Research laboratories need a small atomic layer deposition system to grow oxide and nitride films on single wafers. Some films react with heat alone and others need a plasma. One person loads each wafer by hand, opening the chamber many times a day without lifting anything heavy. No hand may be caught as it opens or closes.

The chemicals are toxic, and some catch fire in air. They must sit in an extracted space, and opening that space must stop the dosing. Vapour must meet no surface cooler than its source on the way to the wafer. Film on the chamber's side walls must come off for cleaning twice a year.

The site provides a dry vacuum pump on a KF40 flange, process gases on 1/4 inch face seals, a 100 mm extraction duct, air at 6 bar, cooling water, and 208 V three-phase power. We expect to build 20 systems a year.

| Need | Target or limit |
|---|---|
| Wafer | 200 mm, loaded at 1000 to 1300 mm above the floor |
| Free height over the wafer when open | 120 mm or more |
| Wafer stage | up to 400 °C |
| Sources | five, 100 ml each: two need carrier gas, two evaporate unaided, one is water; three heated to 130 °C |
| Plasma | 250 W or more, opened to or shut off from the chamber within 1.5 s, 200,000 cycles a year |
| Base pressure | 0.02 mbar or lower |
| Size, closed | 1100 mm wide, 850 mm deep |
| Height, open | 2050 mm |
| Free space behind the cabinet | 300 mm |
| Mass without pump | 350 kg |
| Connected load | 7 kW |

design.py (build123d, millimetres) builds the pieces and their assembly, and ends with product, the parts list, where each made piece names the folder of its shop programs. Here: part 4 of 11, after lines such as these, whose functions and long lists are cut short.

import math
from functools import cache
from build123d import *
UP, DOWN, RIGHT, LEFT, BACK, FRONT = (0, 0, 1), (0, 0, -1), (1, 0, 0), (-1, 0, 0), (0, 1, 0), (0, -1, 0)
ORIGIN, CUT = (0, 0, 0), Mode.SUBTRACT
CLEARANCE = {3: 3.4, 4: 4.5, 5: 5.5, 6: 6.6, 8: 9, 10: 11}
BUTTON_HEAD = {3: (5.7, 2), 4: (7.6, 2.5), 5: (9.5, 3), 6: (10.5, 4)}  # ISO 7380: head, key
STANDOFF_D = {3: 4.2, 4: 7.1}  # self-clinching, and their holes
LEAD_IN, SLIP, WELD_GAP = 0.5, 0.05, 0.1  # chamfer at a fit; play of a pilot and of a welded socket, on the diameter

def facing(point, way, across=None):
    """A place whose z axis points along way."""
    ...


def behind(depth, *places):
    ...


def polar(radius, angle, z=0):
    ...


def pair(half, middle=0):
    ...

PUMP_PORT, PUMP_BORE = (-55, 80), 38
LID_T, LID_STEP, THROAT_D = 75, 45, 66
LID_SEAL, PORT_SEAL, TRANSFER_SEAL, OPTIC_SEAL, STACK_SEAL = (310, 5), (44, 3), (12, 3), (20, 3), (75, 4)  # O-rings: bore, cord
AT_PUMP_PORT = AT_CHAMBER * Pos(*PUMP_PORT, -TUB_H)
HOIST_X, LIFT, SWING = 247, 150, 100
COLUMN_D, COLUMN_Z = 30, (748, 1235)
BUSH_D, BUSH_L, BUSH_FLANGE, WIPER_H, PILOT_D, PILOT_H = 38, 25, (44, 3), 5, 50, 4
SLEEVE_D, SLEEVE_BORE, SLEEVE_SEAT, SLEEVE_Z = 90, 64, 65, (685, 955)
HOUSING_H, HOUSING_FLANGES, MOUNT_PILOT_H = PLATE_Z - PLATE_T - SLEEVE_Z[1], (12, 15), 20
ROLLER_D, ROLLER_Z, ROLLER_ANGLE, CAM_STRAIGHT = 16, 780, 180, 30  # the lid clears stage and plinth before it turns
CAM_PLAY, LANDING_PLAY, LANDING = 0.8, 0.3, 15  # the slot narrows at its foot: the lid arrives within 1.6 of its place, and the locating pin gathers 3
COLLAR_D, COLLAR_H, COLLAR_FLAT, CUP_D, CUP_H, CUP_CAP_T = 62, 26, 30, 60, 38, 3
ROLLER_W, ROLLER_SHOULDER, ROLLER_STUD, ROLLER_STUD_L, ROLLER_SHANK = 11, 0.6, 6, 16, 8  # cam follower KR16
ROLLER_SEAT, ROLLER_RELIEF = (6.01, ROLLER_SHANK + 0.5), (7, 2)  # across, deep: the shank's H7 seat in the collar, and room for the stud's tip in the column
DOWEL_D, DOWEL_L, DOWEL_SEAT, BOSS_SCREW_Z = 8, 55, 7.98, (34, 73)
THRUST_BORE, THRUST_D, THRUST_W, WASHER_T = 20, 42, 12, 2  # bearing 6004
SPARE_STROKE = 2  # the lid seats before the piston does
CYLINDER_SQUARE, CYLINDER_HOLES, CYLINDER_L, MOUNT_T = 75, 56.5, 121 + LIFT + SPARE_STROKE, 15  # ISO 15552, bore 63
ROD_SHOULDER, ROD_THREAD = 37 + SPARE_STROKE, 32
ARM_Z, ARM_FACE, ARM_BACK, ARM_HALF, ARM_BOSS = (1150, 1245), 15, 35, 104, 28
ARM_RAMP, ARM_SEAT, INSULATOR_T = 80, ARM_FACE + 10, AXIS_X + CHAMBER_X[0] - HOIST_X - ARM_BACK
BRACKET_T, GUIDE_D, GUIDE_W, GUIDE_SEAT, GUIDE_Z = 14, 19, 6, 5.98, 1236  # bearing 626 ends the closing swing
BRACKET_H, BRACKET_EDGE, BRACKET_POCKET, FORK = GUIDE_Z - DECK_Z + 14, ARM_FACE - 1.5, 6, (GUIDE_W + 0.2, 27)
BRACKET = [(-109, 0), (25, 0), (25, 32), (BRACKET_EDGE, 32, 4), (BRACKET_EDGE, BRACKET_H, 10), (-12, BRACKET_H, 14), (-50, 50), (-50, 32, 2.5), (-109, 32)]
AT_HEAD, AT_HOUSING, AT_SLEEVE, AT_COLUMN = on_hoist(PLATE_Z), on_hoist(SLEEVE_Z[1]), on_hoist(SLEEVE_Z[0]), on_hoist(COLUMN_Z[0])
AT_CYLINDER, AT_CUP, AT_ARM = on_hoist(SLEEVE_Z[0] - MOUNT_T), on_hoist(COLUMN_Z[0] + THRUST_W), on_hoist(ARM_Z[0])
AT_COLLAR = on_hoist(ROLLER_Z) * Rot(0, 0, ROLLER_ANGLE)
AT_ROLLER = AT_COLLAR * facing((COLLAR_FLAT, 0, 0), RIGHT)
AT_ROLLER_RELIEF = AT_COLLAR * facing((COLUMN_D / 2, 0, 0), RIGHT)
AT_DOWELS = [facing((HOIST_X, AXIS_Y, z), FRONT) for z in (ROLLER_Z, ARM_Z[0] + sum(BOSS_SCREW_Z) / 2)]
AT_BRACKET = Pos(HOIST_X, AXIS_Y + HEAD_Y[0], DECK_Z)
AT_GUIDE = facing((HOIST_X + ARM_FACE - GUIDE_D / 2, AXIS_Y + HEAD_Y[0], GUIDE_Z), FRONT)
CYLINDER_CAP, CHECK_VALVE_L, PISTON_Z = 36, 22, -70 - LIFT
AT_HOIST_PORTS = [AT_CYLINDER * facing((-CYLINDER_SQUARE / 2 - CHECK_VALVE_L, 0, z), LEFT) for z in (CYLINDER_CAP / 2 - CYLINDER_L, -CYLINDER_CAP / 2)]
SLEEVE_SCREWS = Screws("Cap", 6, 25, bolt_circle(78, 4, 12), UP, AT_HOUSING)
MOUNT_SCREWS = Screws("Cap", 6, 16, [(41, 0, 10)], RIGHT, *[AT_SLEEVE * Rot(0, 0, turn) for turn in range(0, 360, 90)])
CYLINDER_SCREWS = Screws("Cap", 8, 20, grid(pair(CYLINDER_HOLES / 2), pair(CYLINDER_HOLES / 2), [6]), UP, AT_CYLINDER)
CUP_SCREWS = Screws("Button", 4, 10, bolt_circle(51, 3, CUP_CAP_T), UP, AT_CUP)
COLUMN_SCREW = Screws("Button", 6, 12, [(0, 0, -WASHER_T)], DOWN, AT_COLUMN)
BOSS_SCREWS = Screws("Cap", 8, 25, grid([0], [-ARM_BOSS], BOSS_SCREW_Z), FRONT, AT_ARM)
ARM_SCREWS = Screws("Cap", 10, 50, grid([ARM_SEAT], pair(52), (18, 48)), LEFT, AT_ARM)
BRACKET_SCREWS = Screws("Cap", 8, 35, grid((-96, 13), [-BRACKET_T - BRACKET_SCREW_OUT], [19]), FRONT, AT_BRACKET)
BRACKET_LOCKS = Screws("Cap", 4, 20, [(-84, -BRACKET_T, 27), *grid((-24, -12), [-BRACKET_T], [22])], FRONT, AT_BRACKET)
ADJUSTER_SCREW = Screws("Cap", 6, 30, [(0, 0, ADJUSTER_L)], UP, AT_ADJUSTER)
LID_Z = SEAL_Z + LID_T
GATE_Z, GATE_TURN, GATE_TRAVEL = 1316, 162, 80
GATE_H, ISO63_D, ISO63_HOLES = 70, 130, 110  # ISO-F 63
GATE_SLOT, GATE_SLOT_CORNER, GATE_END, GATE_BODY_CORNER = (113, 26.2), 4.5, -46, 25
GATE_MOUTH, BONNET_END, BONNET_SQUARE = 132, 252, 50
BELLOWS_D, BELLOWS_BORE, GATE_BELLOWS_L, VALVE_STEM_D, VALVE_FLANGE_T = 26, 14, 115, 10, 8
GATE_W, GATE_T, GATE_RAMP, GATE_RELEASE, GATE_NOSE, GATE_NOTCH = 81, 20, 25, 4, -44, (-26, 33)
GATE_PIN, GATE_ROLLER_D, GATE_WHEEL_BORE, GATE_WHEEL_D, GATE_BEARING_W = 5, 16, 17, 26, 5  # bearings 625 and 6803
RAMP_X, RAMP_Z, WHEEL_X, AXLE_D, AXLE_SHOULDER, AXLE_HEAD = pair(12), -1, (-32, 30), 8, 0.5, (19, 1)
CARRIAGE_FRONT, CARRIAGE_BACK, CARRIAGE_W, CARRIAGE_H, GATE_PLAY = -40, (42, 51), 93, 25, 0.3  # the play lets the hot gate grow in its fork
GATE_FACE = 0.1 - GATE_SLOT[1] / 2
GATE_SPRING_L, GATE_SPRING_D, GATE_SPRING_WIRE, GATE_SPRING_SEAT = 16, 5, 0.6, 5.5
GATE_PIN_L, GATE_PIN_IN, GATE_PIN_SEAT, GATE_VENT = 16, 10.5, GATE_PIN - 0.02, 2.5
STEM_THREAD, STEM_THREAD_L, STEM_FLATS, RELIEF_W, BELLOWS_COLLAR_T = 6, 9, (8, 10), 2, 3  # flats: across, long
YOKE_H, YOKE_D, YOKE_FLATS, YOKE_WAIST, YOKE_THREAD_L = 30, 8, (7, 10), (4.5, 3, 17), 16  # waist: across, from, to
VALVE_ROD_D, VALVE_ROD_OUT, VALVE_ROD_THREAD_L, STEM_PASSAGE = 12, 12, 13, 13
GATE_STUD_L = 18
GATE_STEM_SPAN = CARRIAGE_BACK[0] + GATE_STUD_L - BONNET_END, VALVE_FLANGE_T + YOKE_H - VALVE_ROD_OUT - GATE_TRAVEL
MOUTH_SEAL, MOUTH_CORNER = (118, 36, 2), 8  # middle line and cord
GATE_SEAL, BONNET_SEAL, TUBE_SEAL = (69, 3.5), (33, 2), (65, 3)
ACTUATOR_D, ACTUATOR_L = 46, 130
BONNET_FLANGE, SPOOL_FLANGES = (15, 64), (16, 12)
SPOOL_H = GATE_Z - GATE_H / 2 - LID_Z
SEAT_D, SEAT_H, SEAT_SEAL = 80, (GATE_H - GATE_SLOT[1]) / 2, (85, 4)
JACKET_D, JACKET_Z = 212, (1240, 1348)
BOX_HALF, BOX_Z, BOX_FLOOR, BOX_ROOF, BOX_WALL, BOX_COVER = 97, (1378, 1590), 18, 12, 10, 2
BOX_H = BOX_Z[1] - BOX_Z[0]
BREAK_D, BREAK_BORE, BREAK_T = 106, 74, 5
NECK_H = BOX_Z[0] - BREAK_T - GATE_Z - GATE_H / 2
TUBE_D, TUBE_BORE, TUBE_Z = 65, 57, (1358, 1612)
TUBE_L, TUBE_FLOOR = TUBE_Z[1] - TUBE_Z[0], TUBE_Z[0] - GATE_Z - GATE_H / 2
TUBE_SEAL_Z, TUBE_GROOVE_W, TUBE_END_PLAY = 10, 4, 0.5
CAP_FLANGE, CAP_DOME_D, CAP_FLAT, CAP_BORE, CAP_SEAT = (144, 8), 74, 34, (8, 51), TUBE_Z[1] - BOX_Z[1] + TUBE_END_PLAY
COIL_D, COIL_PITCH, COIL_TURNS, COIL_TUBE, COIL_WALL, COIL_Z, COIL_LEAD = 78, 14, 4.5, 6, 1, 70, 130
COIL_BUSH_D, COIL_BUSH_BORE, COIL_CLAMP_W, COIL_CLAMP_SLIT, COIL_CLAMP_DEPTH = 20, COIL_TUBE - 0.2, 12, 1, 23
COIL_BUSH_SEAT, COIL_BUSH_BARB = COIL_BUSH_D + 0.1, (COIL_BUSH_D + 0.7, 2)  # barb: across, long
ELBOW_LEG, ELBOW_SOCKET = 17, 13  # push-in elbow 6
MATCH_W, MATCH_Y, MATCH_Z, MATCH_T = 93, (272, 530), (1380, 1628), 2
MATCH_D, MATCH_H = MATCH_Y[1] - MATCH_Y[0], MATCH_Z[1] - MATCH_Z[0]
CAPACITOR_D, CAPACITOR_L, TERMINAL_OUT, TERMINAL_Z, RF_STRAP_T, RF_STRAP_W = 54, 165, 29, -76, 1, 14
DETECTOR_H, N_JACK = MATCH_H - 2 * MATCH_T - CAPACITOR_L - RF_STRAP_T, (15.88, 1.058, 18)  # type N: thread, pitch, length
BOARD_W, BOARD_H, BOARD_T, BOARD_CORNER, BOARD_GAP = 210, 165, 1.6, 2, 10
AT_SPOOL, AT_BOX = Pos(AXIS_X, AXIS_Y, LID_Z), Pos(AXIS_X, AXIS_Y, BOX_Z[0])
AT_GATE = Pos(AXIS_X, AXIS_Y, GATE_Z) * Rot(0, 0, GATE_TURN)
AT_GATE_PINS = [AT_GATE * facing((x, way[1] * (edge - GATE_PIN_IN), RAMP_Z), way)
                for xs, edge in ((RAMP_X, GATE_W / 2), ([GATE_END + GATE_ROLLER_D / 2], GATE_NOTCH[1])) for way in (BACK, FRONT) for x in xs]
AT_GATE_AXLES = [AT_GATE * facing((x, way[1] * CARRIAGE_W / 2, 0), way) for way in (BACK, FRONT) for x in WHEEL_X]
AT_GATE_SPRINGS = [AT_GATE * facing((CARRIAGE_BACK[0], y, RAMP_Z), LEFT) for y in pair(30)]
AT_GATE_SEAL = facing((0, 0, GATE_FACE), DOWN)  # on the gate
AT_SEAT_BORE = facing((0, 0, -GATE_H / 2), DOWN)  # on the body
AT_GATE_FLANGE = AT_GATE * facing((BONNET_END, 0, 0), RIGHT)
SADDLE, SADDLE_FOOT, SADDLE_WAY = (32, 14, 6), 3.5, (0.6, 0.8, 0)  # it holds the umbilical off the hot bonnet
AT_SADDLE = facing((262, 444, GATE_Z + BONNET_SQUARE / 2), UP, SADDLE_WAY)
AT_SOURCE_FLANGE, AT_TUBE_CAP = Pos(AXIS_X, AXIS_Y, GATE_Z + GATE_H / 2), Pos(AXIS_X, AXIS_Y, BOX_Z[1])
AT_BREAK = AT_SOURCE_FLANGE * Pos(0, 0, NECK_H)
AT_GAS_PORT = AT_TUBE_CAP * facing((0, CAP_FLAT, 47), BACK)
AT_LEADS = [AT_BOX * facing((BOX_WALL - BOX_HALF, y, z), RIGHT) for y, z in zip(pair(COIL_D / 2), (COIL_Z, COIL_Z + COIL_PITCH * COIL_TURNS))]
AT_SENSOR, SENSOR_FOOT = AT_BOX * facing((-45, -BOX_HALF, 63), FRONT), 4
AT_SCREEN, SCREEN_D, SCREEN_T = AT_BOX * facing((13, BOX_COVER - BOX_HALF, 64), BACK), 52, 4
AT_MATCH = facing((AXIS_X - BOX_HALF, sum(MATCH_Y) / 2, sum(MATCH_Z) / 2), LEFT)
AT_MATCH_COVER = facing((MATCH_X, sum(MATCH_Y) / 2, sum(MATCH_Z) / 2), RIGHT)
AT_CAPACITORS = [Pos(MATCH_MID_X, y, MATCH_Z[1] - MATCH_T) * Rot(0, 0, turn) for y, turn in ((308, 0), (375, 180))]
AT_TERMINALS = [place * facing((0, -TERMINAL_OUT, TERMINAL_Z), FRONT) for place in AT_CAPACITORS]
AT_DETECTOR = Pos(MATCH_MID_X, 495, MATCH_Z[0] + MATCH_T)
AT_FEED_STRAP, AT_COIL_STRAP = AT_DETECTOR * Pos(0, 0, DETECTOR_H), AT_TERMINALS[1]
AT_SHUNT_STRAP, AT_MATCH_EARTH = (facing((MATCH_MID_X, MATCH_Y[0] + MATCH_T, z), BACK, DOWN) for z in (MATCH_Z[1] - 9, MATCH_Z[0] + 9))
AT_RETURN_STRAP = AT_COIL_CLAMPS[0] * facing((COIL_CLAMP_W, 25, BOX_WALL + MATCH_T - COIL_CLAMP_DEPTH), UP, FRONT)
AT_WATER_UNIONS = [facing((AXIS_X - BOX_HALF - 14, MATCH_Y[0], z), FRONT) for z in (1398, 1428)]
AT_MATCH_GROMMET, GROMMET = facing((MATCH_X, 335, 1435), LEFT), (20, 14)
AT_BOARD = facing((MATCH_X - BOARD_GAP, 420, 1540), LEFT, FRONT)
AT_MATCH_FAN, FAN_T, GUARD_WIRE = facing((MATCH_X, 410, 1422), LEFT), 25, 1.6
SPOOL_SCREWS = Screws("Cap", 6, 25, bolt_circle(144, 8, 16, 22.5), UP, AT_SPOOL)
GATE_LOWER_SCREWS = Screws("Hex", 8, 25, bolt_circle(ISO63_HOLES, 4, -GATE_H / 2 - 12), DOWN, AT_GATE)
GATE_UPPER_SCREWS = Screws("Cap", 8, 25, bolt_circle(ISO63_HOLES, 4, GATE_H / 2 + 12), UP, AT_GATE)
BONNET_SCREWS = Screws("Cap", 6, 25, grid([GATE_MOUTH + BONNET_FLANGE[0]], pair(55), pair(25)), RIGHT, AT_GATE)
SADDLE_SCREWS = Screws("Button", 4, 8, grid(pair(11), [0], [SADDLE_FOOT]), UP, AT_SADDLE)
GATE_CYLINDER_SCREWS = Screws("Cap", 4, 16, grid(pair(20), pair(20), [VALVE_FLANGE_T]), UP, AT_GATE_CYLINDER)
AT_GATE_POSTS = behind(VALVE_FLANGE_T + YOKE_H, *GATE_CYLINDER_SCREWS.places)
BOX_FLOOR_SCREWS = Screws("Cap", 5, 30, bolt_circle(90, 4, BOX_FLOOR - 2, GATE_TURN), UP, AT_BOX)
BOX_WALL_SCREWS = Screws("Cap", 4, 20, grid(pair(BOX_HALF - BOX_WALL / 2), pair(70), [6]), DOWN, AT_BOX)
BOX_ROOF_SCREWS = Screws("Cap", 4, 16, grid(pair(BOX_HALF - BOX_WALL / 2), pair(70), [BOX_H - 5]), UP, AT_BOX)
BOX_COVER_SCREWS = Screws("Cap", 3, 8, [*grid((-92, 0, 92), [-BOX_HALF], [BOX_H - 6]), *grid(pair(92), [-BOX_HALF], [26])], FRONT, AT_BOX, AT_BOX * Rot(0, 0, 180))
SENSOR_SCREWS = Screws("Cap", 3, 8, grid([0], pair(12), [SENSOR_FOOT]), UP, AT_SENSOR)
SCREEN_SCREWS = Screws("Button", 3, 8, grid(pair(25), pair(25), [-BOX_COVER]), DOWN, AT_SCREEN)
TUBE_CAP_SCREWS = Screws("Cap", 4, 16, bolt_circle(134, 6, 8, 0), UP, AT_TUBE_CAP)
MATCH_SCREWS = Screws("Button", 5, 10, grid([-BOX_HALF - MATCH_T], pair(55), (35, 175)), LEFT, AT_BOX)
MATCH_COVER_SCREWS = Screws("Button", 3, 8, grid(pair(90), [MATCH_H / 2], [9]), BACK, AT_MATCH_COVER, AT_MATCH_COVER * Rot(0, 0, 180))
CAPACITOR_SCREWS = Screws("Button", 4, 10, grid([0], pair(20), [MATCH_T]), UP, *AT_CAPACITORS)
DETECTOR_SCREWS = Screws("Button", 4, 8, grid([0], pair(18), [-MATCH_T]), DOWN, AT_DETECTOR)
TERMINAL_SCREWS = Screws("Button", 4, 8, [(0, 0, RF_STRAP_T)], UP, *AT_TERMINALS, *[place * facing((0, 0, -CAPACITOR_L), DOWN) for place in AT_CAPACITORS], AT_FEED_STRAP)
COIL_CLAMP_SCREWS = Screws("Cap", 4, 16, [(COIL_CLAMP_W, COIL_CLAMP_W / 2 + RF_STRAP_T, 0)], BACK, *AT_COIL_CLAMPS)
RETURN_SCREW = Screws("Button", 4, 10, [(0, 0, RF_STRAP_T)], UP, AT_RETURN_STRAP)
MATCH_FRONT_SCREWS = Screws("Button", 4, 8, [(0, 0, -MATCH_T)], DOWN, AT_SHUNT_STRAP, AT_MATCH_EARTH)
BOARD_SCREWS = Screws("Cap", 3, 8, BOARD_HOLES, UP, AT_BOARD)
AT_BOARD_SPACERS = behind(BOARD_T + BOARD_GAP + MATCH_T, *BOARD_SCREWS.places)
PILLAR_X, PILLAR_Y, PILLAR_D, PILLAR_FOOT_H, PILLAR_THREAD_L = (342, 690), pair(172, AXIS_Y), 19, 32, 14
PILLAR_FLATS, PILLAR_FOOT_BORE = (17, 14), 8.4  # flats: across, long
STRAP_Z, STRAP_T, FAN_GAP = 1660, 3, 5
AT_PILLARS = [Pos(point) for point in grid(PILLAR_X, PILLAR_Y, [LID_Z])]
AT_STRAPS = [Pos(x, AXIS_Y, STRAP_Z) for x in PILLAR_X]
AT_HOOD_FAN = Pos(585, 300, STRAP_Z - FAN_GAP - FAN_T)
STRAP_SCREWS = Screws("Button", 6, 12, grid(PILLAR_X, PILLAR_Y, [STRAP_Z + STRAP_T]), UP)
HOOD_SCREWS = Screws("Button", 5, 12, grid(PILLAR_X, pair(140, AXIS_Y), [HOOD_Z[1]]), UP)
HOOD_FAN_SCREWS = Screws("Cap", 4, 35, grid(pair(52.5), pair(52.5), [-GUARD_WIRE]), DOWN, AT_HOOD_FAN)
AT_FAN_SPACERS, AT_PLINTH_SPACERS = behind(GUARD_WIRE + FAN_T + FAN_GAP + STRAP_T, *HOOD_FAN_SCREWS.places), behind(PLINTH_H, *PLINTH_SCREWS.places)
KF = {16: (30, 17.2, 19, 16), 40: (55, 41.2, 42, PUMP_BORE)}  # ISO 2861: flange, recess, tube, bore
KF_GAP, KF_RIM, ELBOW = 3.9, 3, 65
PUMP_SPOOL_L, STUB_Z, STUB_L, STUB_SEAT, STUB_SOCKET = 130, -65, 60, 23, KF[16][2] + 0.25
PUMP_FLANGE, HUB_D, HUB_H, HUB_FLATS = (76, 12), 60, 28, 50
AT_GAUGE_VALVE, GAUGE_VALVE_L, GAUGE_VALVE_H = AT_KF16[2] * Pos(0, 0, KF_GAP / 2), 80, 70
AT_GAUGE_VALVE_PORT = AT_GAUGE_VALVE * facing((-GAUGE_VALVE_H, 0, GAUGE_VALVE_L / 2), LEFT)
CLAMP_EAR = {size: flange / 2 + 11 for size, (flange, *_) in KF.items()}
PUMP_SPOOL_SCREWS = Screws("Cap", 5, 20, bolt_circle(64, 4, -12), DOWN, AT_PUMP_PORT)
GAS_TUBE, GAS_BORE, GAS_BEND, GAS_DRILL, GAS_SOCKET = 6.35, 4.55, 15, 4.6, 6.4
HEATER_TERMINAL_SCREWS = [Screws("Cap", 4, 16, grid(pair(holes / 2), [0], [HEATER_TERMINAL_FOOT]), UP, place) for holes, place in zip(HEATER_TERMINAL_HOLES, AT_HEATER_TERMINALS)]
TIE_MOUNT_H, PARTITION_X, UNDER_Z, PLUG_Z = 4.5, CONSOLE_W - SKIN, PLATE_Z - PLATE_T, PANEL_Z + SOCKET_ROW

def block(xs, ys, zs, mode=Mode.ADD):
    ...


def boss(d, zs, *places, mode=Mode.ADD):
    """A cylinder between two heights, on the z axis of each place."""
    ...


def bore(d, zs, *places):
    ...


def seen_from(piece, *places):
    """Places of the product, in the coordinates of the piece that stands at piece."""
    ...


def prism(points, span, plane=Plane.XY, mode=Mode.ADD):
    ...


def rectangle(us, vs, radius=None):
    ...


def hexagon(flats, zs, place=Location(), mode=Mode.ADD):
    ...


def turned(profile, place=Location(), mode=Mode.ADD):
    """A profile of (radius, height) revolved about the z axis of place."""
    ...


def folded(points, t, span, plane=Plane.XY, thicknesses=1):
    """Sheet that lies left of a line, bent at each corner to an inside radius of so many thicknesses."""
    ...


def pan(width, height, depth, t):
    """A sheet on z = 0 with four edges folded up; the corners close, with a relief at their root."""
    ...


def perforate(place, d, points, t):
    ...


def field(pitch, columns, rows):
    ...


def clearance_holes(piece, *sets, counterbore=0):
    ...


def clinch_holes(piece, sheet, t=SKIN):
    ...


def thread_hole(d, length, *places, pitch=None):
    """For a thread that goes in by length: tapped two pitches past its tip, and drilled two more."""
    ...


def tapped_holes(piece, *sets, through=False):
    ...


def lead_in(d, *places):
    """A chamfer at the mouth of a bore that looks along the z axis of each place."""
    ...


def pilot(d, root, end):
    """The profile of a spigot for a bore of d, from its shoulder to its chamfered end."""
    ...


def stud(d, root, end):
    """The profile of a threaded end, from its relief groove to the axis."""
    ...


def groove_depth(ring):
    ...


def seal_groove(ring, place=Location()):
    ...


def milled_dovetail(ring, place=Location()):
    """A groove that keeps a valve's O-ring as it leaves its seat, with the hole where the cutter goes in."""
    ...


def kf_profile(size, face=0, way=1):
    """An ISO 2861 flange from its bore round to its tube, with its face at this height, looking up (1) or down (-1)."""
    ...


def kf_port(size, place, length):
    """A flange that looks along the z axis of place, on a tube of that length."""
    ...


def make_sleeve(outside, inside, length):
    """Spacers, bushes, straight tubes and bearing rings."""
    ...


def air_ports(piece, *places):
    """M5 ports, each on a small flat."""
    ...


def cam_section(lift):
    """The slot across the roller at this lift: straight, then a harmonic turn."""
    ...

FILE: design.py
def make_cam_sleeve(stock=0):
    with BuildPart() as sleeve:
        length, over = SLEEVE_Z[1] - SLEEVE_Z[0], 2
        boss(SLEEVE_D, (0, length))
        bore(SLEEVE_BORE, (0, length))
        bore(SLEEVE_SEAT - 2 * stock, (0, MOUNT_PILOT_H + 1))
        bore(SLEEVE_SEAT - 2 * stock, (length - PILOT_H - 1, length))
        for lifts in ((-over, LANDING), (LANDING, CAM_STRAIGHT), range(CAM_STRAIGHT, LIFT + 1, 5), (LIFT, LIFT + over)):
            add(Solid.make_loft([cam_section(lift) for lift in lifts]), mode=CUT)
        for lift, turn, play in ((-over, 0, LANDING_PLAY), (LIFT + over, SWING, CAM_PLAY)):
            bore(ROLLER_D + play + 0.1, (0, SLEEVE_D), Rot(0, 0, ROLLER_ANGLE + turn) * facing((0, 0, ROLLER_Z - SLEEVE_Z[0] + lift), RIGHT))
        tapped_holes(AT_SLEEVE, SLEEVE_SCREWS)
        clearance_holes(AT_SLEEVE, MOUNT_SCREWS, counterbore=6)
    return sleeve.part


def make_cylinder_mount():
    with BuildPart() as mount:
        top = MOUNT_T + MOUNT_PILOT_H
        turned([(22.6, 0), (50, 0), (50, MOUNT_T), *pilot(SLEEVE_SEAT, MOUNT_T, top), (22.6, top)])
        clearance_holes(AT_CYLINDER, CYLINDER_SCREWS, counterbore=9)
        tapped_holes(AT_CYLINDER, MOUNT_SCREWS, through=True)
    return mount.part


def make_hoist_cylinder():
    with BuildPart() as case:
        half = CYLINDER_SQUARE / 2
        prism(rectangle(pair(half - 2), pair(half - 2), 12), (-CYLINDER_L, 0))
        block(pair(3), (-half, 5 - half), (-CYLINDER_L, 0), CUT)  # slot for the reed switches
        for end in (-CYLINDER_L, -CYLINDER_CAP):
            prism(rectangle(pair(half), pair(half), 6), (end, end + CYLINDER_CAP))
        boss(18, (-CHECK_VALVE_L, 0), *seen_from(AT_CYLINDER, *AT_HOIST_PORTS))  # piloted check valves
        boss(8, (0, 22), *seen_from(AT_CYLINDER, *[Pos(point(port, -CHECK_VALVE_L / 2)) * facing(ORIGIN, BACK) for port in AT_HOIST_PORTS]))  # their needles set the speed
        air_ports(AT_CYLINDER, *AT_HOIST_PORTS)
        boss(45, (0, 24))
        bore(63, (-60 - LIFT - 20 - SPARE_STROKE, -60))
        bore(20.1, (-60, 24))
        tapped_holes(AT_CYLINDER, CYLINDER_SCREWS)
    return case.part


@cache
def make_slot_switch():
    with BuildPart() as switch:
        block(pair(3), pair(14), (-3, 4))
    return switch.part


def make_hoist_piston():
    with BuildPart() as piston:
        boss(62.9, (-60 - LIFT - 20, -60 - LIFT))
        boss(20, (-60 - LIFT, ROD_SHOULDER))
        boss(16, (ROD_SHOULDER, ROD_SHOULDER + ROD_THREAD))
    return piston.part


def make_bearing_cup():
    with BuildPart() as cup:
        boss(CUP_D, (-CUP_H, 0))
        bore(THRUST_D, (-THRUST_W, 0))
        lead_in(THRUST_D, Location())
        bore(36, (-THRUST_W - 3, 0))
        bore(16, (-CUP_H, 0))
        tapped_holes(AT_CUP, CUP_SCREWS)
    return cup.part


def make_bearing_cap():
    with BuildPart() as cap:
        boss(CUP_D, (0, CUP_CAP_T))
        bore(36, (0, CUP_CAP_T))
        clearance_holes(AT_CUP, CUP_SCREWS)
    return cap.part


def column_profile(stock=0):
    """The outside from the bearing's seat upward; stock is left on what is ground."""
    r, seat, top, neck = (COLUMN_D - SLIP) / 2, THRUST_BORE / 2 + 0.005, COLUMN_Z[1] - COLUMN_Z[0], THRUST_W + 7
    return [(seat - LEAD_IN, 0.2), (seat + stock, 1.2 + 2 * stock), (seat + stock, THRUST_W), (13, THRUST_W), (13, neck), (r + stock, neck), (r + stock, top - 2 - 2 * stock), (r - 1, top)]


def make_column():
    with BuildPart() as column:
        profile = column_profile()
        turned([(0, profile[0][1]), *profile, (0, profile[-1][1])])
        bore(DOWEL_SEAT, pair(COLUMN_D), *seen_from(AT_COLUMN, *AT_DOWELS))
        r, deep = ROLLER_RELIEF[0] / 2, ROLLER_RELIEF[1]
        turned([(0, 0), (r, 0), (r, -deep), (0, -deep - 0.6 * r)], *seen_from(AT_COLUMN, AT_ROLLER_RELIEF), CUT)
        tapped_holes(AT_COLUMN, BOSS_SCREWS, COLUMN_SCREW)
    return column.part


def make_cam_collar():
    with BuildPart() as collar:
        roller, dowel = seen_from(AT_COLLAR, AT_ROLLER, AT_DOWELS[0])
        boss(COLLAR_D, pair(COLLAR_H / 2))
        block((COLLAR_FLAT, COLLAR_D), pair(COLLAR_D), pair(COLLAR_H), CUT)
        bore(COLUMN_D, pair(COLLAR_H / 2))
        lead_in(COLUMN_D, facing((0, 0, -COLLAR_H / 2), DOWN))
        bore(ROLLER_STUD, (-COLLAR_FLAT, 0), roller)
        bore(ROLLER_SEAT[0], (-ROLLER_SEAT[1], 0), roller)
        bore(DOWEL_SEAT, pair(COLLAR_D), dowel)
    return collar.part


def make_cam_roller():
    with BuildPart() as roller:
        top = ROLLER_W + 2 * ROLLER_SHOULDER
        boss(ROLLER_STUD, (-ROLLER_STUD_L, 0))
        boss(12, (0, top))
        boss(ROLLER_D, (ROLLER_SHOULDER, top - ROLLER_SHOULDER))
        hexagon(4, (top - 3, top), mode=CUT)
    return roller.part


def make_hoist_arm():
    with BuildPart() as arm:
        prism([(ARM_BACK, -ARM_HALF), (ARM_BACK, ARM_HALF), (ARM_FACE, ARM_HALF), (ARM_FACE, ARM_BOSS, 10), (-ARM_BOSS, ARM_BOSS, 5),
               (-ARM_BOSS, -ARM_BOSS, 5), (ARM_FACE, -ARM_BOSS, 10), (ARM_FACE, -ARM_HALF)], (0, ARM_Z[1] - ARM_Z[0]))
        prism([(ARM_FACE, 0), (ARM_FACE + 3, 0), (ARM_FACE, 15)], (ARM_RAMP, ARM_HALF), Plane.XZ, CUT)  # leads onto the guide roller
        bore(COLUMN_D, (0, COLUMN_Z[1] - ARM_Z[0]))
        bore(DOWEL_SEAT, pair(ARM_BOSS), *seen_from(AT_ARM, AT_DOWELS[1]))
        clearance_holes(AT_ARM, BOSS_SCREWS)
        clearance_holes(AT_ARM, ARM_SCREWS, counterbore=10)
        tapped_holes(AT_ARM, HEATER_TERMINAL_SCREWS[0])
    return arm.part


def make_arm_insulator():
    with BuildPart() as pad:
        block((0, INSULATOR_T), pair(75), (0, LID_Z - ARM_Z[0]))
        clearance_holes(AT_ARM * Pos(ARM_BACK, 0, 0), ARM_SCREWS)
    return pad.part


def make_guide_bracket():
    with BuildPart() as bracket:
        prism(BRACKET, (0, BRACKET_T), Plane.XZ)
        prism([(-42, 50, 4), (2, 50, 6), (2, 105, 6), (-21, 105, 4)], (BRACKET_T - BRACKET_POCKET, BRACKET_T), Plane.XZ, CUT)
        block((-40, ARM_FACE), pair(FORK[0] / 2, -BRACKET_T / 2), (BRACKET_H - FORK[1], BRACKET_H), CUT)
        bore(GUIDE_SEAT, (0, BRACKET_T), *seen_from(AT_BRACKET, AT_GUIDE))
        clearance_holes(AT_BRACKET, BRACKET_SCREWS, BRACKET_LOCKS)
        tapped_holes(AT_BRACKET, ADJUSTER_SCREW)
    return bracket.part


# ================================================================ gate valve
def make_lid_spool(stock=0):
    with BuildPart() as spool:
        lower, upper, seat = SPOOL_FLANGES[0], SPOOL_H - SPOOL_FLANGES[1], SPOOL_H + SEAT_H + stock
        turned([(THROAT_D / 2, 0), (80, 0), (80, lower), (38, lower, 3.5), (38, upper, 3.5), (ISO63_D / 2, upper), (ISO63_D / 2, SPOOL_H),
                *pilot(SEAT_D, SPOOL_H, seat), (THROAT_D / 2, seat)])
        clearance_holes(AT_SPOOL, SPOOL_SCREWS, GATE_LOWER_SCREWS)
    return spool.part


def gate_outline(inset=0):
    x, y = inset - ISO63_D / 2, ISO63_D / 2 - inset
    return [(x, -y, GATE_BODY_CORNER - inset), (GATE_MOUTH, -y), (GATE_MOUTH, y), (x, y, GATE_BODY_CORNER - inset)]


def gate_slot():
    return rectangle(pair(GATE_SLOT[0] / 2), pair(GATE_SLOT[1] / 2), GATE_SLOT_CORNER)


def make_gate_body():
    with BuildPart() as body:
        prism(gate_outline(), pair(GATE_H / 2))
        prism(gate_slot(), (GATE_END, GATE_MOUTH), Plane.YZ, CUT)
        bore(THROAT_D, pair(GATE_H / 2))
        bore(SEAT_D, (-SEAT_H, 0), AT_SEAT_BORE)
        seal_groove(SEAT_SEAL, AT_SEAT_BORE)
        tapped_holes(AT_GATE, GATE_LOWER_SCREWS, GATE_UPPER_SCREWS, BONNET_SCREWS)
    return body.part


def make_gate_bonnet():
    with BuildPart() as bonnet:
        block((GATE_MOUTH, GATE_MOUTH + BONNET_FLANGE[0]), pair(ISO63_D / 2), pair(BONNET_FLANGE[1] / 2))
        block((GATE_MOUTH, BONNET_END), pair(BONNET_SQUARE / 2), pair(BONNET_SQUARE / 2))
        fillet(bonnet.edges().filter_by(Axis.Z).filter_by_position(Axis.Y, *pair(BONNET_SQUARE)).group_by(Axis.X)[0], 10)
        end = facing((BONNET_END, 0, 0), RIGHT)
        bore(BELLOWS_D + 4, (GATE_MOUTH - BONNET_END, 0), end)
        seal_groove(BONNET_SEAL, end)
        long, high, cord = MOUTH_SEAL
        with BuildSketch(Plane.YZ.offset(GATE_MOUTH)):
            for wider, mode in ((1.3 * cord, Mode.ADD), (-1.3 * cord, CUT)):
                RectangleRounded(long + wider, high + wider, MOUTH_CORNER + wider / 2, mode=mode)
        extrude(amount=groove_depth(MOUTH_SEAL[1:]), mode=CUT)
        clearance_holes(AT_GATE, BONNET_SCREWS)
        tapped_holes(AT_GATE, SADDLE_SCREWS)
        thread_hole(GATE_CYLINDER_SCREWS.d, YOKE_THREAD_L, *seen_from(AT_GATE, *AT_GATE_POSTS))
    return bonnet.part


def make_mouth_seal():
    with BuildPart() as seal:
        with BuildSketch(mode=Mode.PRIVATE) as line:
            RectangleRounded(*MOUTH_SEAL[:2], MOUTH_CORNER)
        with BuildSketch(Plane.YZ):
            with Locations((MOUTH_SEAL[1] / 2, 0)):
                Circle(MOUTH_SEAL[2] / 2)
        sweep(path=line.wire())
    return seal.part


def make_gate():
    with BuildPart() as gate:
        half, (shoulder, nose), pins = GATE_W / 2, GATE_NOTCH, seen_from(AT_GATE, *AT_GATE_PINS)
        side = [(half, half, 6), (shoulder, half), (shoulder, nose, 3.5), (GATE_NOSE, nose)]
        prism(side + [(x, -y, *radius) for x, y, *radius in side[::-1]], (GATE_FACE, GATE_FACE + GATE_T))
        milled_dovetail(GATE_SEAL, AT_GATE_SEAL)
        bore(GATE_PIN_SEAT, (-2, GATE_PIN_L), *pins)
        bore(GATE_VENT, (0, GATE_T), *[(pin * Pos(0, 0, -0.5)).position for pin in pins])  # vents behind the pins
        bore(GATE_SPRING_SEAT, (0, GATE_SPRING_L), *seen_from(AT_GATE, *AT_GATE_SPRINGS))
    return gate.part


def make_gate_carriage():
    with BuildPart() as carriage:
        block((CARRIAGE_FRONT, CARRIAGE_BACK[1]), pair(CARRIAGE_W / 2), pair(CARRIAGE_H / 2))
        prism(rectangle((-GATE_W, CARRIAGE_BACK[0]), pair((GATE_W + GATE_PLAY) / 2), 5.5), pair(CARRIAGE_H / 2), mode=CUT)
        x, z, _ = polar(GATE_RELEASE / 2 - 0.25, 180 - GATE_RAMP)
        with BuildSketch(Plane.XZ):
            with Locations(*[(roller + x, RAMP_Z + z) for roller in RAMP_X]):
                SlotCenterToCenter(GATE_RELEASE + 0.5, GATE_ROLLER_D + 0.1, rotation=-GATE_RAMP)
        extrude(amount=CARRIAGE_W, both=True, mode=CUT)
        bore(AXLE_D, (-CARRIAGE_W / 2, 0), *seen_from(AT_GATE, *AT_GATE_AXLES))
        bore(STEM_THREAD, CARRIAGE_BACK, facing(ORIGIN, RIGHT))
    return carriage.part


@cache
def make_gate_axle():
    shank, seat, (head, head_t) = (AXLE_D + 0.04) / 2, GATE_WHEEL_BORE / 2 + 0.005, AXLE_HEAD
    end, top = (GATE_W - CARRIAGE_W) / 2 + 0.5, AXLE_SHOULDER + GATE_BEARING_W
    with BuildPart() as axle:
        turned([(0, end), (shank - LEAD_IN, end), (shank, end + LEAD_IN), (shank, 0), (seat - LEAD_IN, 0), (seat, LEAD_IN), (seat, top), (head / 2, top), (head / 2, top + head_t), (0, top + head_t)])
    return axle.part


def spanner_flats(flats, top):
    across, long = flats
    for side in (-1, 1):
        block(pair(across), (side * across / 2, side * across), (top - long, top), CUT)


def valve_stem(low, high, stud_l=STEM_THREAD_L):
    """Ground bar between two shoulders, threaded at both ends, with flats at the cylinder's end."""
    turned([*stud(STEM_THREAD, low, low - stud_l)[::-1], (VALVE_STEM_D / 2, low), (VALVE_STEM_D / 2, high), *stud(STEM_THREAD, high, high + STEM_THREAD_L)])
    spanner_flats(STEM_FLATS, high - 1)


def make_gate_stem():
    with BuildPart() as stem:
        valve_stem(*GATE_STEM_SPAN, GATE_STUD_L)
        spanner_flats(STEM_FLATS, GATE_STEM_SPAN[0] + STEM_FLATS[1] + 1)  # a spanner here keeps the lock nut's torque from the bellows
    return stem.part


@cache
def make_yoke_post():
    d, r, (waist, low, high) = GATE_CYLINDER_SCREWS.d, YOKE_D / 2, YOKE_WAIST
    with BuildPart() as post:
        turned([*stud(d, 0, -YOKE_THREAD_L)[::-1], (r, 0), (r, low), (waist / 2, low), (waist / 2, high), (r, high), (r, YOKE_H), (0, YOKE_H)])
        spanner_flats(YOKE_FLATS, YOKE_H - 1)
        thread_hole(d, GATE_CYLINDER_SCREWS.length - VALVE_FLANGE_T, Pos(0, 0, YOKE_H))
    return post.part


def make_bellows_collar():
    return make_sleeve(BELLOWS_D, VALVE_STEM_D + WELD_GAP, BELLOWS_COLLAR_T)


def make_gate_flange():
    with BuildPart() as flange:
        prism(rectangle(pair(BONNET_SQUARE / 2), pair(BONNET_SQUARE / 2), 2), (0, VALVE_FLANGE_T))
        bore(STEM_PASSAGE, (0, VALVE_FLANGE_T))
        bore(CLEARANCE[GATE_CYLINDER_SCREWS.d], (-VALVE_FLANGE_T, 0), *seen_from(AT_GATE_FLANGE, *AT_GATE_POSTS))
    return flange.part

def make_valve_cylinder(square, stroke, place, screws, ports):
    with BuildPart() as case:
        prism(rectangle(pair(square / 2), pair(square / 2), 2), (0, VALVE_FLANGE_T))
        r, length = ACTUATOR_D / 2, ACTUATOR_L
        turned([(0, 0), (r, 0), (r, length - 17), (r - 0.5, length - 16.5), (r, length - 16), (r, length, 2), (0, length)])
        air_ports(place, *ports)
        bore(VALVE_ROD_D + 0.1, (0, 20))
        bore(40, (19, 35 + stroke))
        clearance_holes(place, screws)
    return case.part


def make_valve_piston(stroke):
    end = -VALVE_ROD_OUT - stroke
    with BuildPart() as piston:
        boss(VALVE_ROD_D, (end, 20))
        boss(39.9, (20, 35))
        spanner_flats((10, 8), end + 8)
        bore(STEM_THREAD, (end, end + VALVE_ROD_THREAD_L))
    return piston.part


@cache
def make_band_switch():
    with BuildPart() as switch:
        boss(ACTUATOR_D + 1.6, pair(4))
        block((0, ACTUATOR_D / 2 + 9), pair(5), pair(11))
        bore(ACTUATOR_D, pair(11))
    return switch.part


def make_valve_jacket():
    with BuildPart() as jacket:
        zs = [z - GATE_Z for z in JACKET_Z]
        with BuildSketch(Plane.XY.offset(zs[0])):
            with BuildLine():
                front, back = polar(JACKET_D / 2, 80)[:2], polar(JACKET_D / 2, -80)[:2]
                ThreePointArc(front, (-JACKET_D / 2, 0), back)
                Polyline(back, (GATE_MOUTH, -84), (GATE_MOUTH, 84), front)
            make_face()
        extrude(amount=zs[1] - zs[0], dir=UP)
        fillet(jacket.edges().filter_by(Axis.Z, reverse=True).filter_by_position(Axis.X, -JACKET_D, GATE_MOUTH - 1), 9)
        prism(gate_outline(inset=0.5), zs, mode=CUT)
    return jacket.part


# ================================================================ plasma source
def tube_seat(zs, seal_z):
    bore(TUBE_D + 0.4, zs)
    bore(TUBE_D + 2 * groove_depth(TUBE_SEAL), pair(TUBE_GROOVE_W / 2, seal_z))


def make_source_flange():
    with BuildPart() as flange:
        turned([(TUBE_BORE / 2, 0), (90, 0), (90, NECK_H, 1), (TUBE_BORE / 2, NECK_H)])
        tube_seat((TUBE_FLOOR, NECK_H), TUBE_FLOOR + TUBE_SEAL_Z)
        lead_in(TUBE_D + 0.4, Pos(0, 0, NECK_H))
        seal_groove(STACK_SEAL, facing(ORIGIN, DOWN))
        clearance_holes(AT_SOURCE_FLANGE, GATE_UPPER_SCREWS, counterbore=NECK_H)
        tapped_holes(AT_SOURCE_FLANGE, BOX_FLOOR_SCREWS)
    return flange.part


def make_source_insulator():
    with BuildPart() as ring:
        boss(BREAK_D, (0, BREAK_T))
        bore(BREAK_BORE, (0, BREAK_T))
        clearance_holes(AT_BREAK, BOX_FLOOR_SCREWS)
    return ring.part


def box_plate(t):
    block(pair(BOX_HALF), pair(BOX_HALF - BOX_COVER), (0, t))
    bore(TUBE_D + 3, (0, t))


def make_source_floor():
    with BuildPart() as floor:
        box_plate(BOX_FLOOR)
        clearance_holes(AT_BOX, BOX_FLOOR_SCREWS, BOX_WALL_SCREWS, counterbore=6)
    return floor.part


def make_source_roof():
    with BuildPart() as roof:
        place = AT_BOX * Pos(0, 0, BOX_H - BOX_ROOF)
        box_plate(BOX_ROOF)
        clearance_holes(place, BOX_ROOF_SCREWS, counterbore=5)
        tapped_holes(place, TUBE_CAP_SCREWS, through=True)
        tapped_holes(place, BOX_COVER_SCREWS)
    return roof.part


def box_wall(place):
    block((0, BOX_WALL), pair(BOX_HALF - BOX_COVER), (0, BOX_H - BOX_FLOOR - BOX_ROOF))
    tapped_holes(place, BOX_WALL_SCREWS, BOX_ROOF_SCREWS, BOX_COVER_SCREWS)


def make_source_wall():
    with BuildPart() as wall:
        box_wall(AT_BOX * Pos(BOX_HALF - BOX_WALL, 0, BOX_FLOOR))
    return wall.part


def make_source_feed_wall():
    with BuildPart() as wall:
        place = AT_BOX * Pos(-BOX_HALF, 0, BOX_FLOOR)
        box_wall(place)
        bore(COIL_BUSH_D, (-BOX_WALL, 0), *seen_from(place, *AT_LEADS))
        tapped_holes(place, MATCH_SCREWS, RETURN_SCREW, through=True)
    return wall.part


def box_cover():
    block(pair(BOX_HALF), (0, BOX_COVER), (BOX_FLOOR - 2, BOX_H))
    clearance_holes(AT_BOX * Pos(0, -BOX_HALF, 0), BOX_COVER_SCREWS)


def make_source_front_cover():
    with BuildPart() as cover:
        place = AT_BOX * Pos(0, -BOX_HALF, 0)
        box_cover()
        bore(SCREEN_D, pair(BOX_COVER), *seen_from(place, AT_SCREEN))
        bore(6, pair(BOX_COVER), *seen_from(place, AT_SENSOR))
        clearance_holes(place, SCREEN_SCREWS)
        clinch_holes(place, "Source front cover-1", BOX_COVER)
    return cover.part


def make_source_screen():
    with BuildPart() as screen:
        prism(rectangle(pair(30), pair(30), 4), (0, SCREEN_T))
        bore(SCREEN_D, (0.5, SCREEN_T))
        with Locations(*[mesh for mesh in field(3, 17, 17) if math.hypot(*mesh) < SCREEN_D / 2 - 1.8]):
            Box(2.2, 2.2, SCREEN_T, mode=CUT)
        tapped_holes(AT_SCREEN, SCREEN_SCREWS)
    return screen.part


def make_source_rear_cover():
    with BuildPart() as cover:
        box_cover()
        perforate(facing((0, 0, 160), FRONT), 4, field(8, 9, 5), BOX_COVER)
    return cover.part


def make_plasma_sensor():
    with BuildPart() as sensor:
        prism(rectangle(pair(10), pair(16), 2), (0, SENSOR_FOOT))
        block(pair(10), pair(8), (SENSOR_FOOT, 18))
        clearance_holes(AT_SENSOR, SENSOR_SCREWS)
    return sensor.part


def tube_profile():
    """The outside, with a lead for the O-ring at each end."""
    r = TUBE_D / 2
    return [(r - 0.7, 0), (r, 2), (r, TUBE_L - 2), (r - 0.7, TUBE_L)]


def plasma_tube(stock):
    with BuildPart() as tube:
        (lead, _), *straight, _ = tube_profile()
        turned([(TUBE_BORE / 2, -stock), (lead + stock / 2, -stock), *[(r + stock, z) for r, z in straight], (lead + stock / 2, TUBE_L + stock), (TUBE_BORE / 2, TUBE_L + stock)])
    return tube.part


def make_tube_cap():
    with BuildPart() as cap:
        (flange, flange_t), dome = CAP_FLANGE, CAP_DOME_D / 2
        turned([(0, 0), (flange / 2, 0), (flange / 2, flange_t), (62, flange_t), (62, 34, 1), (dome, 34), (dome, 58, 1), (0, 58)])
        block(pair(20), (CAP_FLAT, dome), (34, 58), CUT)
        tube_seat((0, CAP_SEAT), CAP_SEAT - TUBE_END_PLAY - TUBE_SEAL_Z)
        lead_in(TUBE_D + 0.4, facing(ORIGIN, DOWN))
        bore(CAP_BORE[0], (0, CAP_BORE[1]))
        bore(GAS_DRILL, (-CAP_FLAT, 0), *seen_from(AT_TUBE_CAP, AT_GAS_PORT))
        clearance_holes(AT_TUBE_CAP, TUBE_CAP_SCREWS)
    return cap.part


def make_coil():  # cooling water runs through it
    with BuildPart() as coil:
        r, rise, blend = COIL_D / 2, COIL_PITCH * COIL_TURNS, 6
        with BuildLine() as path:
            turns = Helix(COIL_PITCH, rise, r)
            Spline((r, -blend, 0), turns @ 0, tangents=(BACK, turns % 0))
            Spline(turns @ 1, (-r, -blend, rise), tangents=(turns % 1, FRONT))
            Line((r, -COIL_LEAD, 0), (r, -blend, 0))
            Line((-r, -blend, rise), (-r, -COIL_LEAD, rise))
        with BuildSketch(Plane((r, -COIL_LEAD, 0), z_dir=BACK)):
            Circle(COIL_TUBE / 2)
            Circle(COIL_TUBE / 2 - COIL_WALL, mode=CUT)
        sweep(path=path.wire())
    return coil.part


@cache
def make_coil_bush():
    with BuildPart() as bush:
        r, inside, barb, end = COIL_BUSH_SEAT / 2, COIL_BUSH_BORE / 2, COIL_BUSH_BARB[0] / 2, -BOX_WALL - COIL_BUSH_BARB[1]
        turned([(inside, end), (r - LEAD_IN, end), (barb, -BOX_WALL - 0.3), (barb, -BOX_WALL), (r, -BOX_WALL), (r, 0), (13, 0), (13, 4), (inside, 4)])
    return bush.part


@cache
def make_coil_clamp():
    with BuildPart() as clamp:
        half = COIL_CLAMP_W / 2
        prism([(3 * half, -half), (3 * half, half), (1 - half, half, 4), (1 - half, -half, 4)], pair(half))
        bore(COIL_TUBE, pair(half))
        block((0, 3 * half), pair(COIL_CLAMP_SLIT / 2), pair(half), CUT)
        bore(CLEARANCE[COIL_CLAMP_SCREWS.d], (0, half), facing((COIL_CLAMP_W, 0, 0), BACK))
        bore(COIL_CLAMP_SCREWS.d, (0, half), facing((COIL_CLAMP_W, 0, 0), FRONT))
    return clamp.part


@cache
def make_coil_elbow():
    with BuildPart() as elbow:
        legs = (Location(), facing(ORIGIN, RIGHT))
        prism(rectangle(pair(5.8), pair(5.8), 2), pair(5.8), Plane.XZ)
        boss(11, (0, ELBOW_LEG), *legs)
        bore(COIL_TUBE - 2 * COIL_WALL, (-2, ELBOW_LEG), *legs)
        bore(COIL_TUBE - 0.12, (ELBOW_LEG - ELBOW_SOCKET, ELBOW_LEG))
    return elbow.part


def flat_strap(place, screws):
    """From the first of these screws to the last."""
    with BuildPart() as strap:
        holes = [tuple(screw.position)[:2] for screw in seen_from(place, *screws)]
        with BuildSketch():
            SlotCenterPoint((Vector(holes[0]) + Vector(holes[-1])) / 2, holes[0], RF_STRAP_W)
        extrude(amount=RF_STRAP_T)
        bore(CLEARANCE[TERMINAL_SCREWS.d], (0, RF_STRAP_T), *holes)
    return strap.part


def make_feed_strap():
    return flat_strap(AT_FEED_STRAP, TERMINAL_SCREWS.places[2:])


def make_coil_strap():
    return flat_strap(AT_COIL_STRAP, [TERMINAL_SCREWS.places[1], COIL_CLAMP_SCREWS.places[1]])


def make_shunt_strap():
    with BuildPart() as strap:
        length, _, joggle = seen_from(AT_SHUNT_STRAP, TERMINAL_SCREWS.places[0])[0].position
        folded([(-6, 0), (25, 0), (45, joggle), (length + 7, joggle)], RF_STRAP_T, pair(RF_STRAP_W / 2), Plane.XZ)
        clinch_holes(AT_SHUNT_STRAP, "Shunt strap-1")
        clearance_holes(AT_SHUNT_STRAP, TERMINAL_SCREWS)
    return strap.part


def make_return_strap():
    with BuildPart() as strap:
        reach, _, rise = seen_from(AT_RETURN_STRAP, *behind(RF_STRAP_T, COIL_CLAMP_SCREWS.places[0]))[0].position
        folded([(-7, 0), (reach, 0), (reach, rise + 6)], RF_STRAP_T, pair(RF_STRAP_W / 2), Plane.XZ)
        clearance_holes(AT_RETURN_STRAP, RETURN_SCREW, COIL_CLAMP_SCREWS)
    return strap.part


def make_detector():
    with BuildPart() as detector:
        prism(rectangle(pair(22), pair(25), 3), (0, 50))
        boss(16, (0, DETECTOR_H))
        boss(N_JACK[0], (-N_JACK[2], 0))
        tapped_holes(AT_DETECTOR, DETECTOR_SCREWS, TERMINAL_SCREWS)
    return detector.part


def make_match_case():
    with BuildPart() as case:
        pan(MATCH_D, MATCH_H, MATCH_W, MATCH_T)
        front, unions = facing((-MATCH_D / 2, 0, MATCH_W / 2 - 1), LEFT), seen_from(AT_MATCH, *AT_WATER_UNIONS)
        perforate(front, 4, [hole for hole in field(6, 36, 12) if all(((front * Pos(*hole)).position - union.position).length > 12 for union in unions)], MATCH_T)
        bore(12.2, pair(MATCH_T), *unions)
        bore(22, (-BOX_WALL - MATCH_T, 0), *seen_from(AT_MATCH, *AT_LEADS))
        bore(24, pair(MATCH_T), *seen_from(AT_MATCH, *AT_CAPACITORS))
        bore(N_JACK[0] + 0.42, pair(MATCH_T), *seen_from(AT_MATCH, AT_DETECTOR))
        clearance_holes(AT_MATCH, MATCH_SCREWS, MATCH_COVER_SCREWS, CAPACITOR_SCREWS, DETECTOR_SCREWS, RETURN_SCREW, MATCH_FRONT_SCREWS)
    return case.part


def make_match_cover():
    with BuildPart() as cover:
        pan(MATCH_D - 2 * MATCH_T - 0.4, MATCH_H - 2 * MATCH_T, 14, MATCH_T)
        perforate(*seen_from(AT_MATCH_COVER, AT_MATCH_FAN), 5.5, field(8, 5, 5), MATCH_T)
        bore(GROMMET[0], pair(MATCH_T), *seen_from(AT_MATCH_COVER, AT_MATCH_GROMMET))
        bore(STANDOFF_D[BOARD_SCREWS.d], (0, MATCH_T), *seen_from(AT_MATCH_COVER, *AT_BOARD_SPACERS))
        clinch_holes(AT_MATCH_COVER, "Match cover-1", MATCH_T)
    return cover.part


@cache
def make_capacitor():
    with BuildPart() as capacitor:
        r, low = CAPACITOR_D / 2, -CAPACITOR_L
        turned([(0, low), (20, low), (20, low + 10), (r, low + 10), (r, -68), (18, -68), (18, -16), (r, -16), (r, 0), (3.05, 0), (3.05, -20), (0, -20)])
        boss(12, (-10, 0), *seen_from(AT_CAPACITORS[0], AT_TERMINALS[0]))
        tapped_holes(AT_CAPACITORS[0], CAPACITOR_SCREWS, TERMINAL_SCREWS)
    return capacitor.part


@cache
def make_capacitor_shaft():
    with BuildPart() as shaft:
        turned([(0, -20), (3, -20), (3, 3), (11, 3), (11, 8, 1), (0, 8)])
    return shaft.part


@cache
def make_tie_mount():
    with BuildPart() as mount:
        prism(rectangle(pair(9.5), pair(9.5), 1), (0, 1.5))
        block(pair(4), pair(4), (1.5, TIE_MOUNT_H))
        block(pair(4), pair(2), (1.5, 3), CUT)
    return mount.part


def make_tie_saddle():
    with BuildPart() as saddle:
        length, width, height = SADDLE
        prism(rectangle(pair(length / 2), pair(width / 2), 3), (0, height))
        block(pair(4), pair(width), (2, 4), CUT)
        clearance_holes(AT_SADDLE, SADDLE_SCREWS)
        bore(BUTTON_HEAD[SADDLE_SCREWS.d][0] + 0.4, (0, height), *seen_from(AT_SADDLE, *SADDLE_SCREWS.places))
    return saddle.part


def make_match_board():
    with BuildPart() as board:
        prism(rectangle(pair(BOARD_W / 2), pair(BOARD_H / 2), 2), (0, BOARD_T))
        bore(3.2, (-BOARD_T, 0), *seen_from(AT_BOARD, *BOARD_SCREWS.places))
    return board.part


@cache
def make_hood_pillar():
    with BuildPart() as pillar:
        boss(PILLAR_D, (PILLAR_FOOT_H, STRAP_Z - LID_Z))
        spanner_flats(PILLAR_FLATS, PILLAR_FOOT_H + PILLAR_FLATS[1])
        thread_hole(8, PILLAR_THREAD_L, facing((0, 0, PILLAR_FOOT_H), DOWN))
        tapped_holes(AT_PILLARS[0], STRAP_SCREWS)
    return pillar.part


def make_hood_strap():
    with BuildPart() as strap:
        prism(rectangle(pair(28), pair(192), 3), (0, STRAP_T))
        clearance_holes(AT_STRAPS[0], STRAP_SCREWS, HOOD_SCREWS)
    return strap.part


def make_fan_strap():
    with BuildPart() as strap:
        prism([(28, -192, 3), (28, 192, 3), (-28, 192, 3), (-50, 0, 10), (-190, 0, 5), (-168, -136, 5), (-15, -192, 3)], (0, STRAP_T))
        bore(110, (0, 2 * FAN_T), *seen_from(AT_STRAPS[1], AT_HOOD_FAN))
        bore(STANDOFF_D[HOOD_FAN_SCREWS.d], (0, STRAP_T), *seen_from(AT_STRAPS[1], *AT_FAN_SPACERS))
        clearance_holes(AT_STRAPS[1], STRAP_SCREWS, HOOD_SCREWS)
    return strap.part


# ================================================================ pump line
def make_pump_spool():
    with BuildPart() as spool:
        tube, (flange, flange_t), (low, high) = KF[40][2] / 2, PUMP_FLANGE, pair(HUB_H / 2, STUB_Z)
        turned([*kf_profile(40, -PUMP_SPOOL_L, -1), (tube, low, 2), (HUB_D / 2, low), (HUB_D / 2, high), (tube, high, 2), (tube, -flange_t, 2), (flange / 2, -flange_t),
                (flange / 2, 0), (PUMP_BORE / 2, 0)])
        ports = [Rot(0, 0, turn) * facing((0, 0, STUB_Z), RIGHT) for turn in range(0, 360, 90)]
        bore(HUB_D, (HUB_FLATS / 2, HUB_D), *ports)
        bore(STUB_SOCKET, (STUB_SEAT, HUB_D), *ports)
        bore(KF[16][3], (0, HUB_D), *ports)
        seal_groove(PORT_SEAL)
        clearance_holes(AT_PUMP_PORT, PUMP_SPOOL_SCREWS)
    return spool.part


@cache
def make_gauge_stub():
    with BuildPart() as stub:
        kf_port(16, Location(), STUB_L - STUB_SEAT)
    return stub.part


@cache
def make_centring_ring(size):
    with BuildPart() as ring:
        lip, inside, web = KF[size][1] / 2 - 0.1, KF[size][3] / 2, KF_GAP / 2
        turned([(inside, -web - 2), (lip, -web - 2), (lip, -web), (lip + 5.5, -web, 1.9), (lip + 5.5, web, 1.9), (lip, web), (lip, web + 2), (inside, web + 2)])
    return ring.part


@cache
def make_clamp_half(size):
    with BuildPart() as half:
        flange, _, tube, _ = KF[size]
        inner, root, ear = tube / 2 + 1.5, flange / 2 + 2, CLAMP_EAR[size]
        flank = [(radius, KF_GAP / 2 + KF_RIM + (flange / 2 - radius) * math.tan(math.radians(15))) for radius in (inner, root)]
        boss(2 * root + 8, pair(8))
        block(pair(ear + 5), pair(8), pair(6))
        turned([(0, 8), (inner, 8), *flank, *[(radius, -z) for radius, z in flank[::-1]], (inner, -8), (0, -8)], mode=CUT)
        block(pair(2 * ear), (-2 * ear, 0.5), pair(8), CUT)
        bore(CLEARANCE[4], (0, 8), facing((ear, 0, 0), BACK))
        bore(4, (0, 8), facing((-ear, 0, 0), BACK))
    return half.part


def make_flanged_unit(d, length, *ports):
    """A gauge, switch or small valve on a KF16 flange."""
    with BuildPart() as unit:
        kf_port(16, facing(ORIGIN, DOWN), 25)
        turned([(0, 25), (d / 2, 25, 2), (d / 2, length, 2), (0, length)])
        air_ports(Location(), *ports)
    return unit.part


def make_gauge_valve():
    with BuildPart() as valve:
        middle = GAUGE_VALVE_L / 2
        block(pair(18), pair(18), pair(18, middle))
        for flange in (facing(ORIGIN, DOWN), Pos(0, 0, GAUGE_VALVE_L)):
            kf_port(16, flange, middle - 18)
        turned([(0, 18), (17, 18), (17, GAUGE_VALVE_H, 2), (0, GAUGE_VALVE_H)], facing((0, 0, middle), LEFT))
        air_ports(AT_GAUGE_VALVE, AT_GAUGE_VALVE_PORT)
    return valve.part
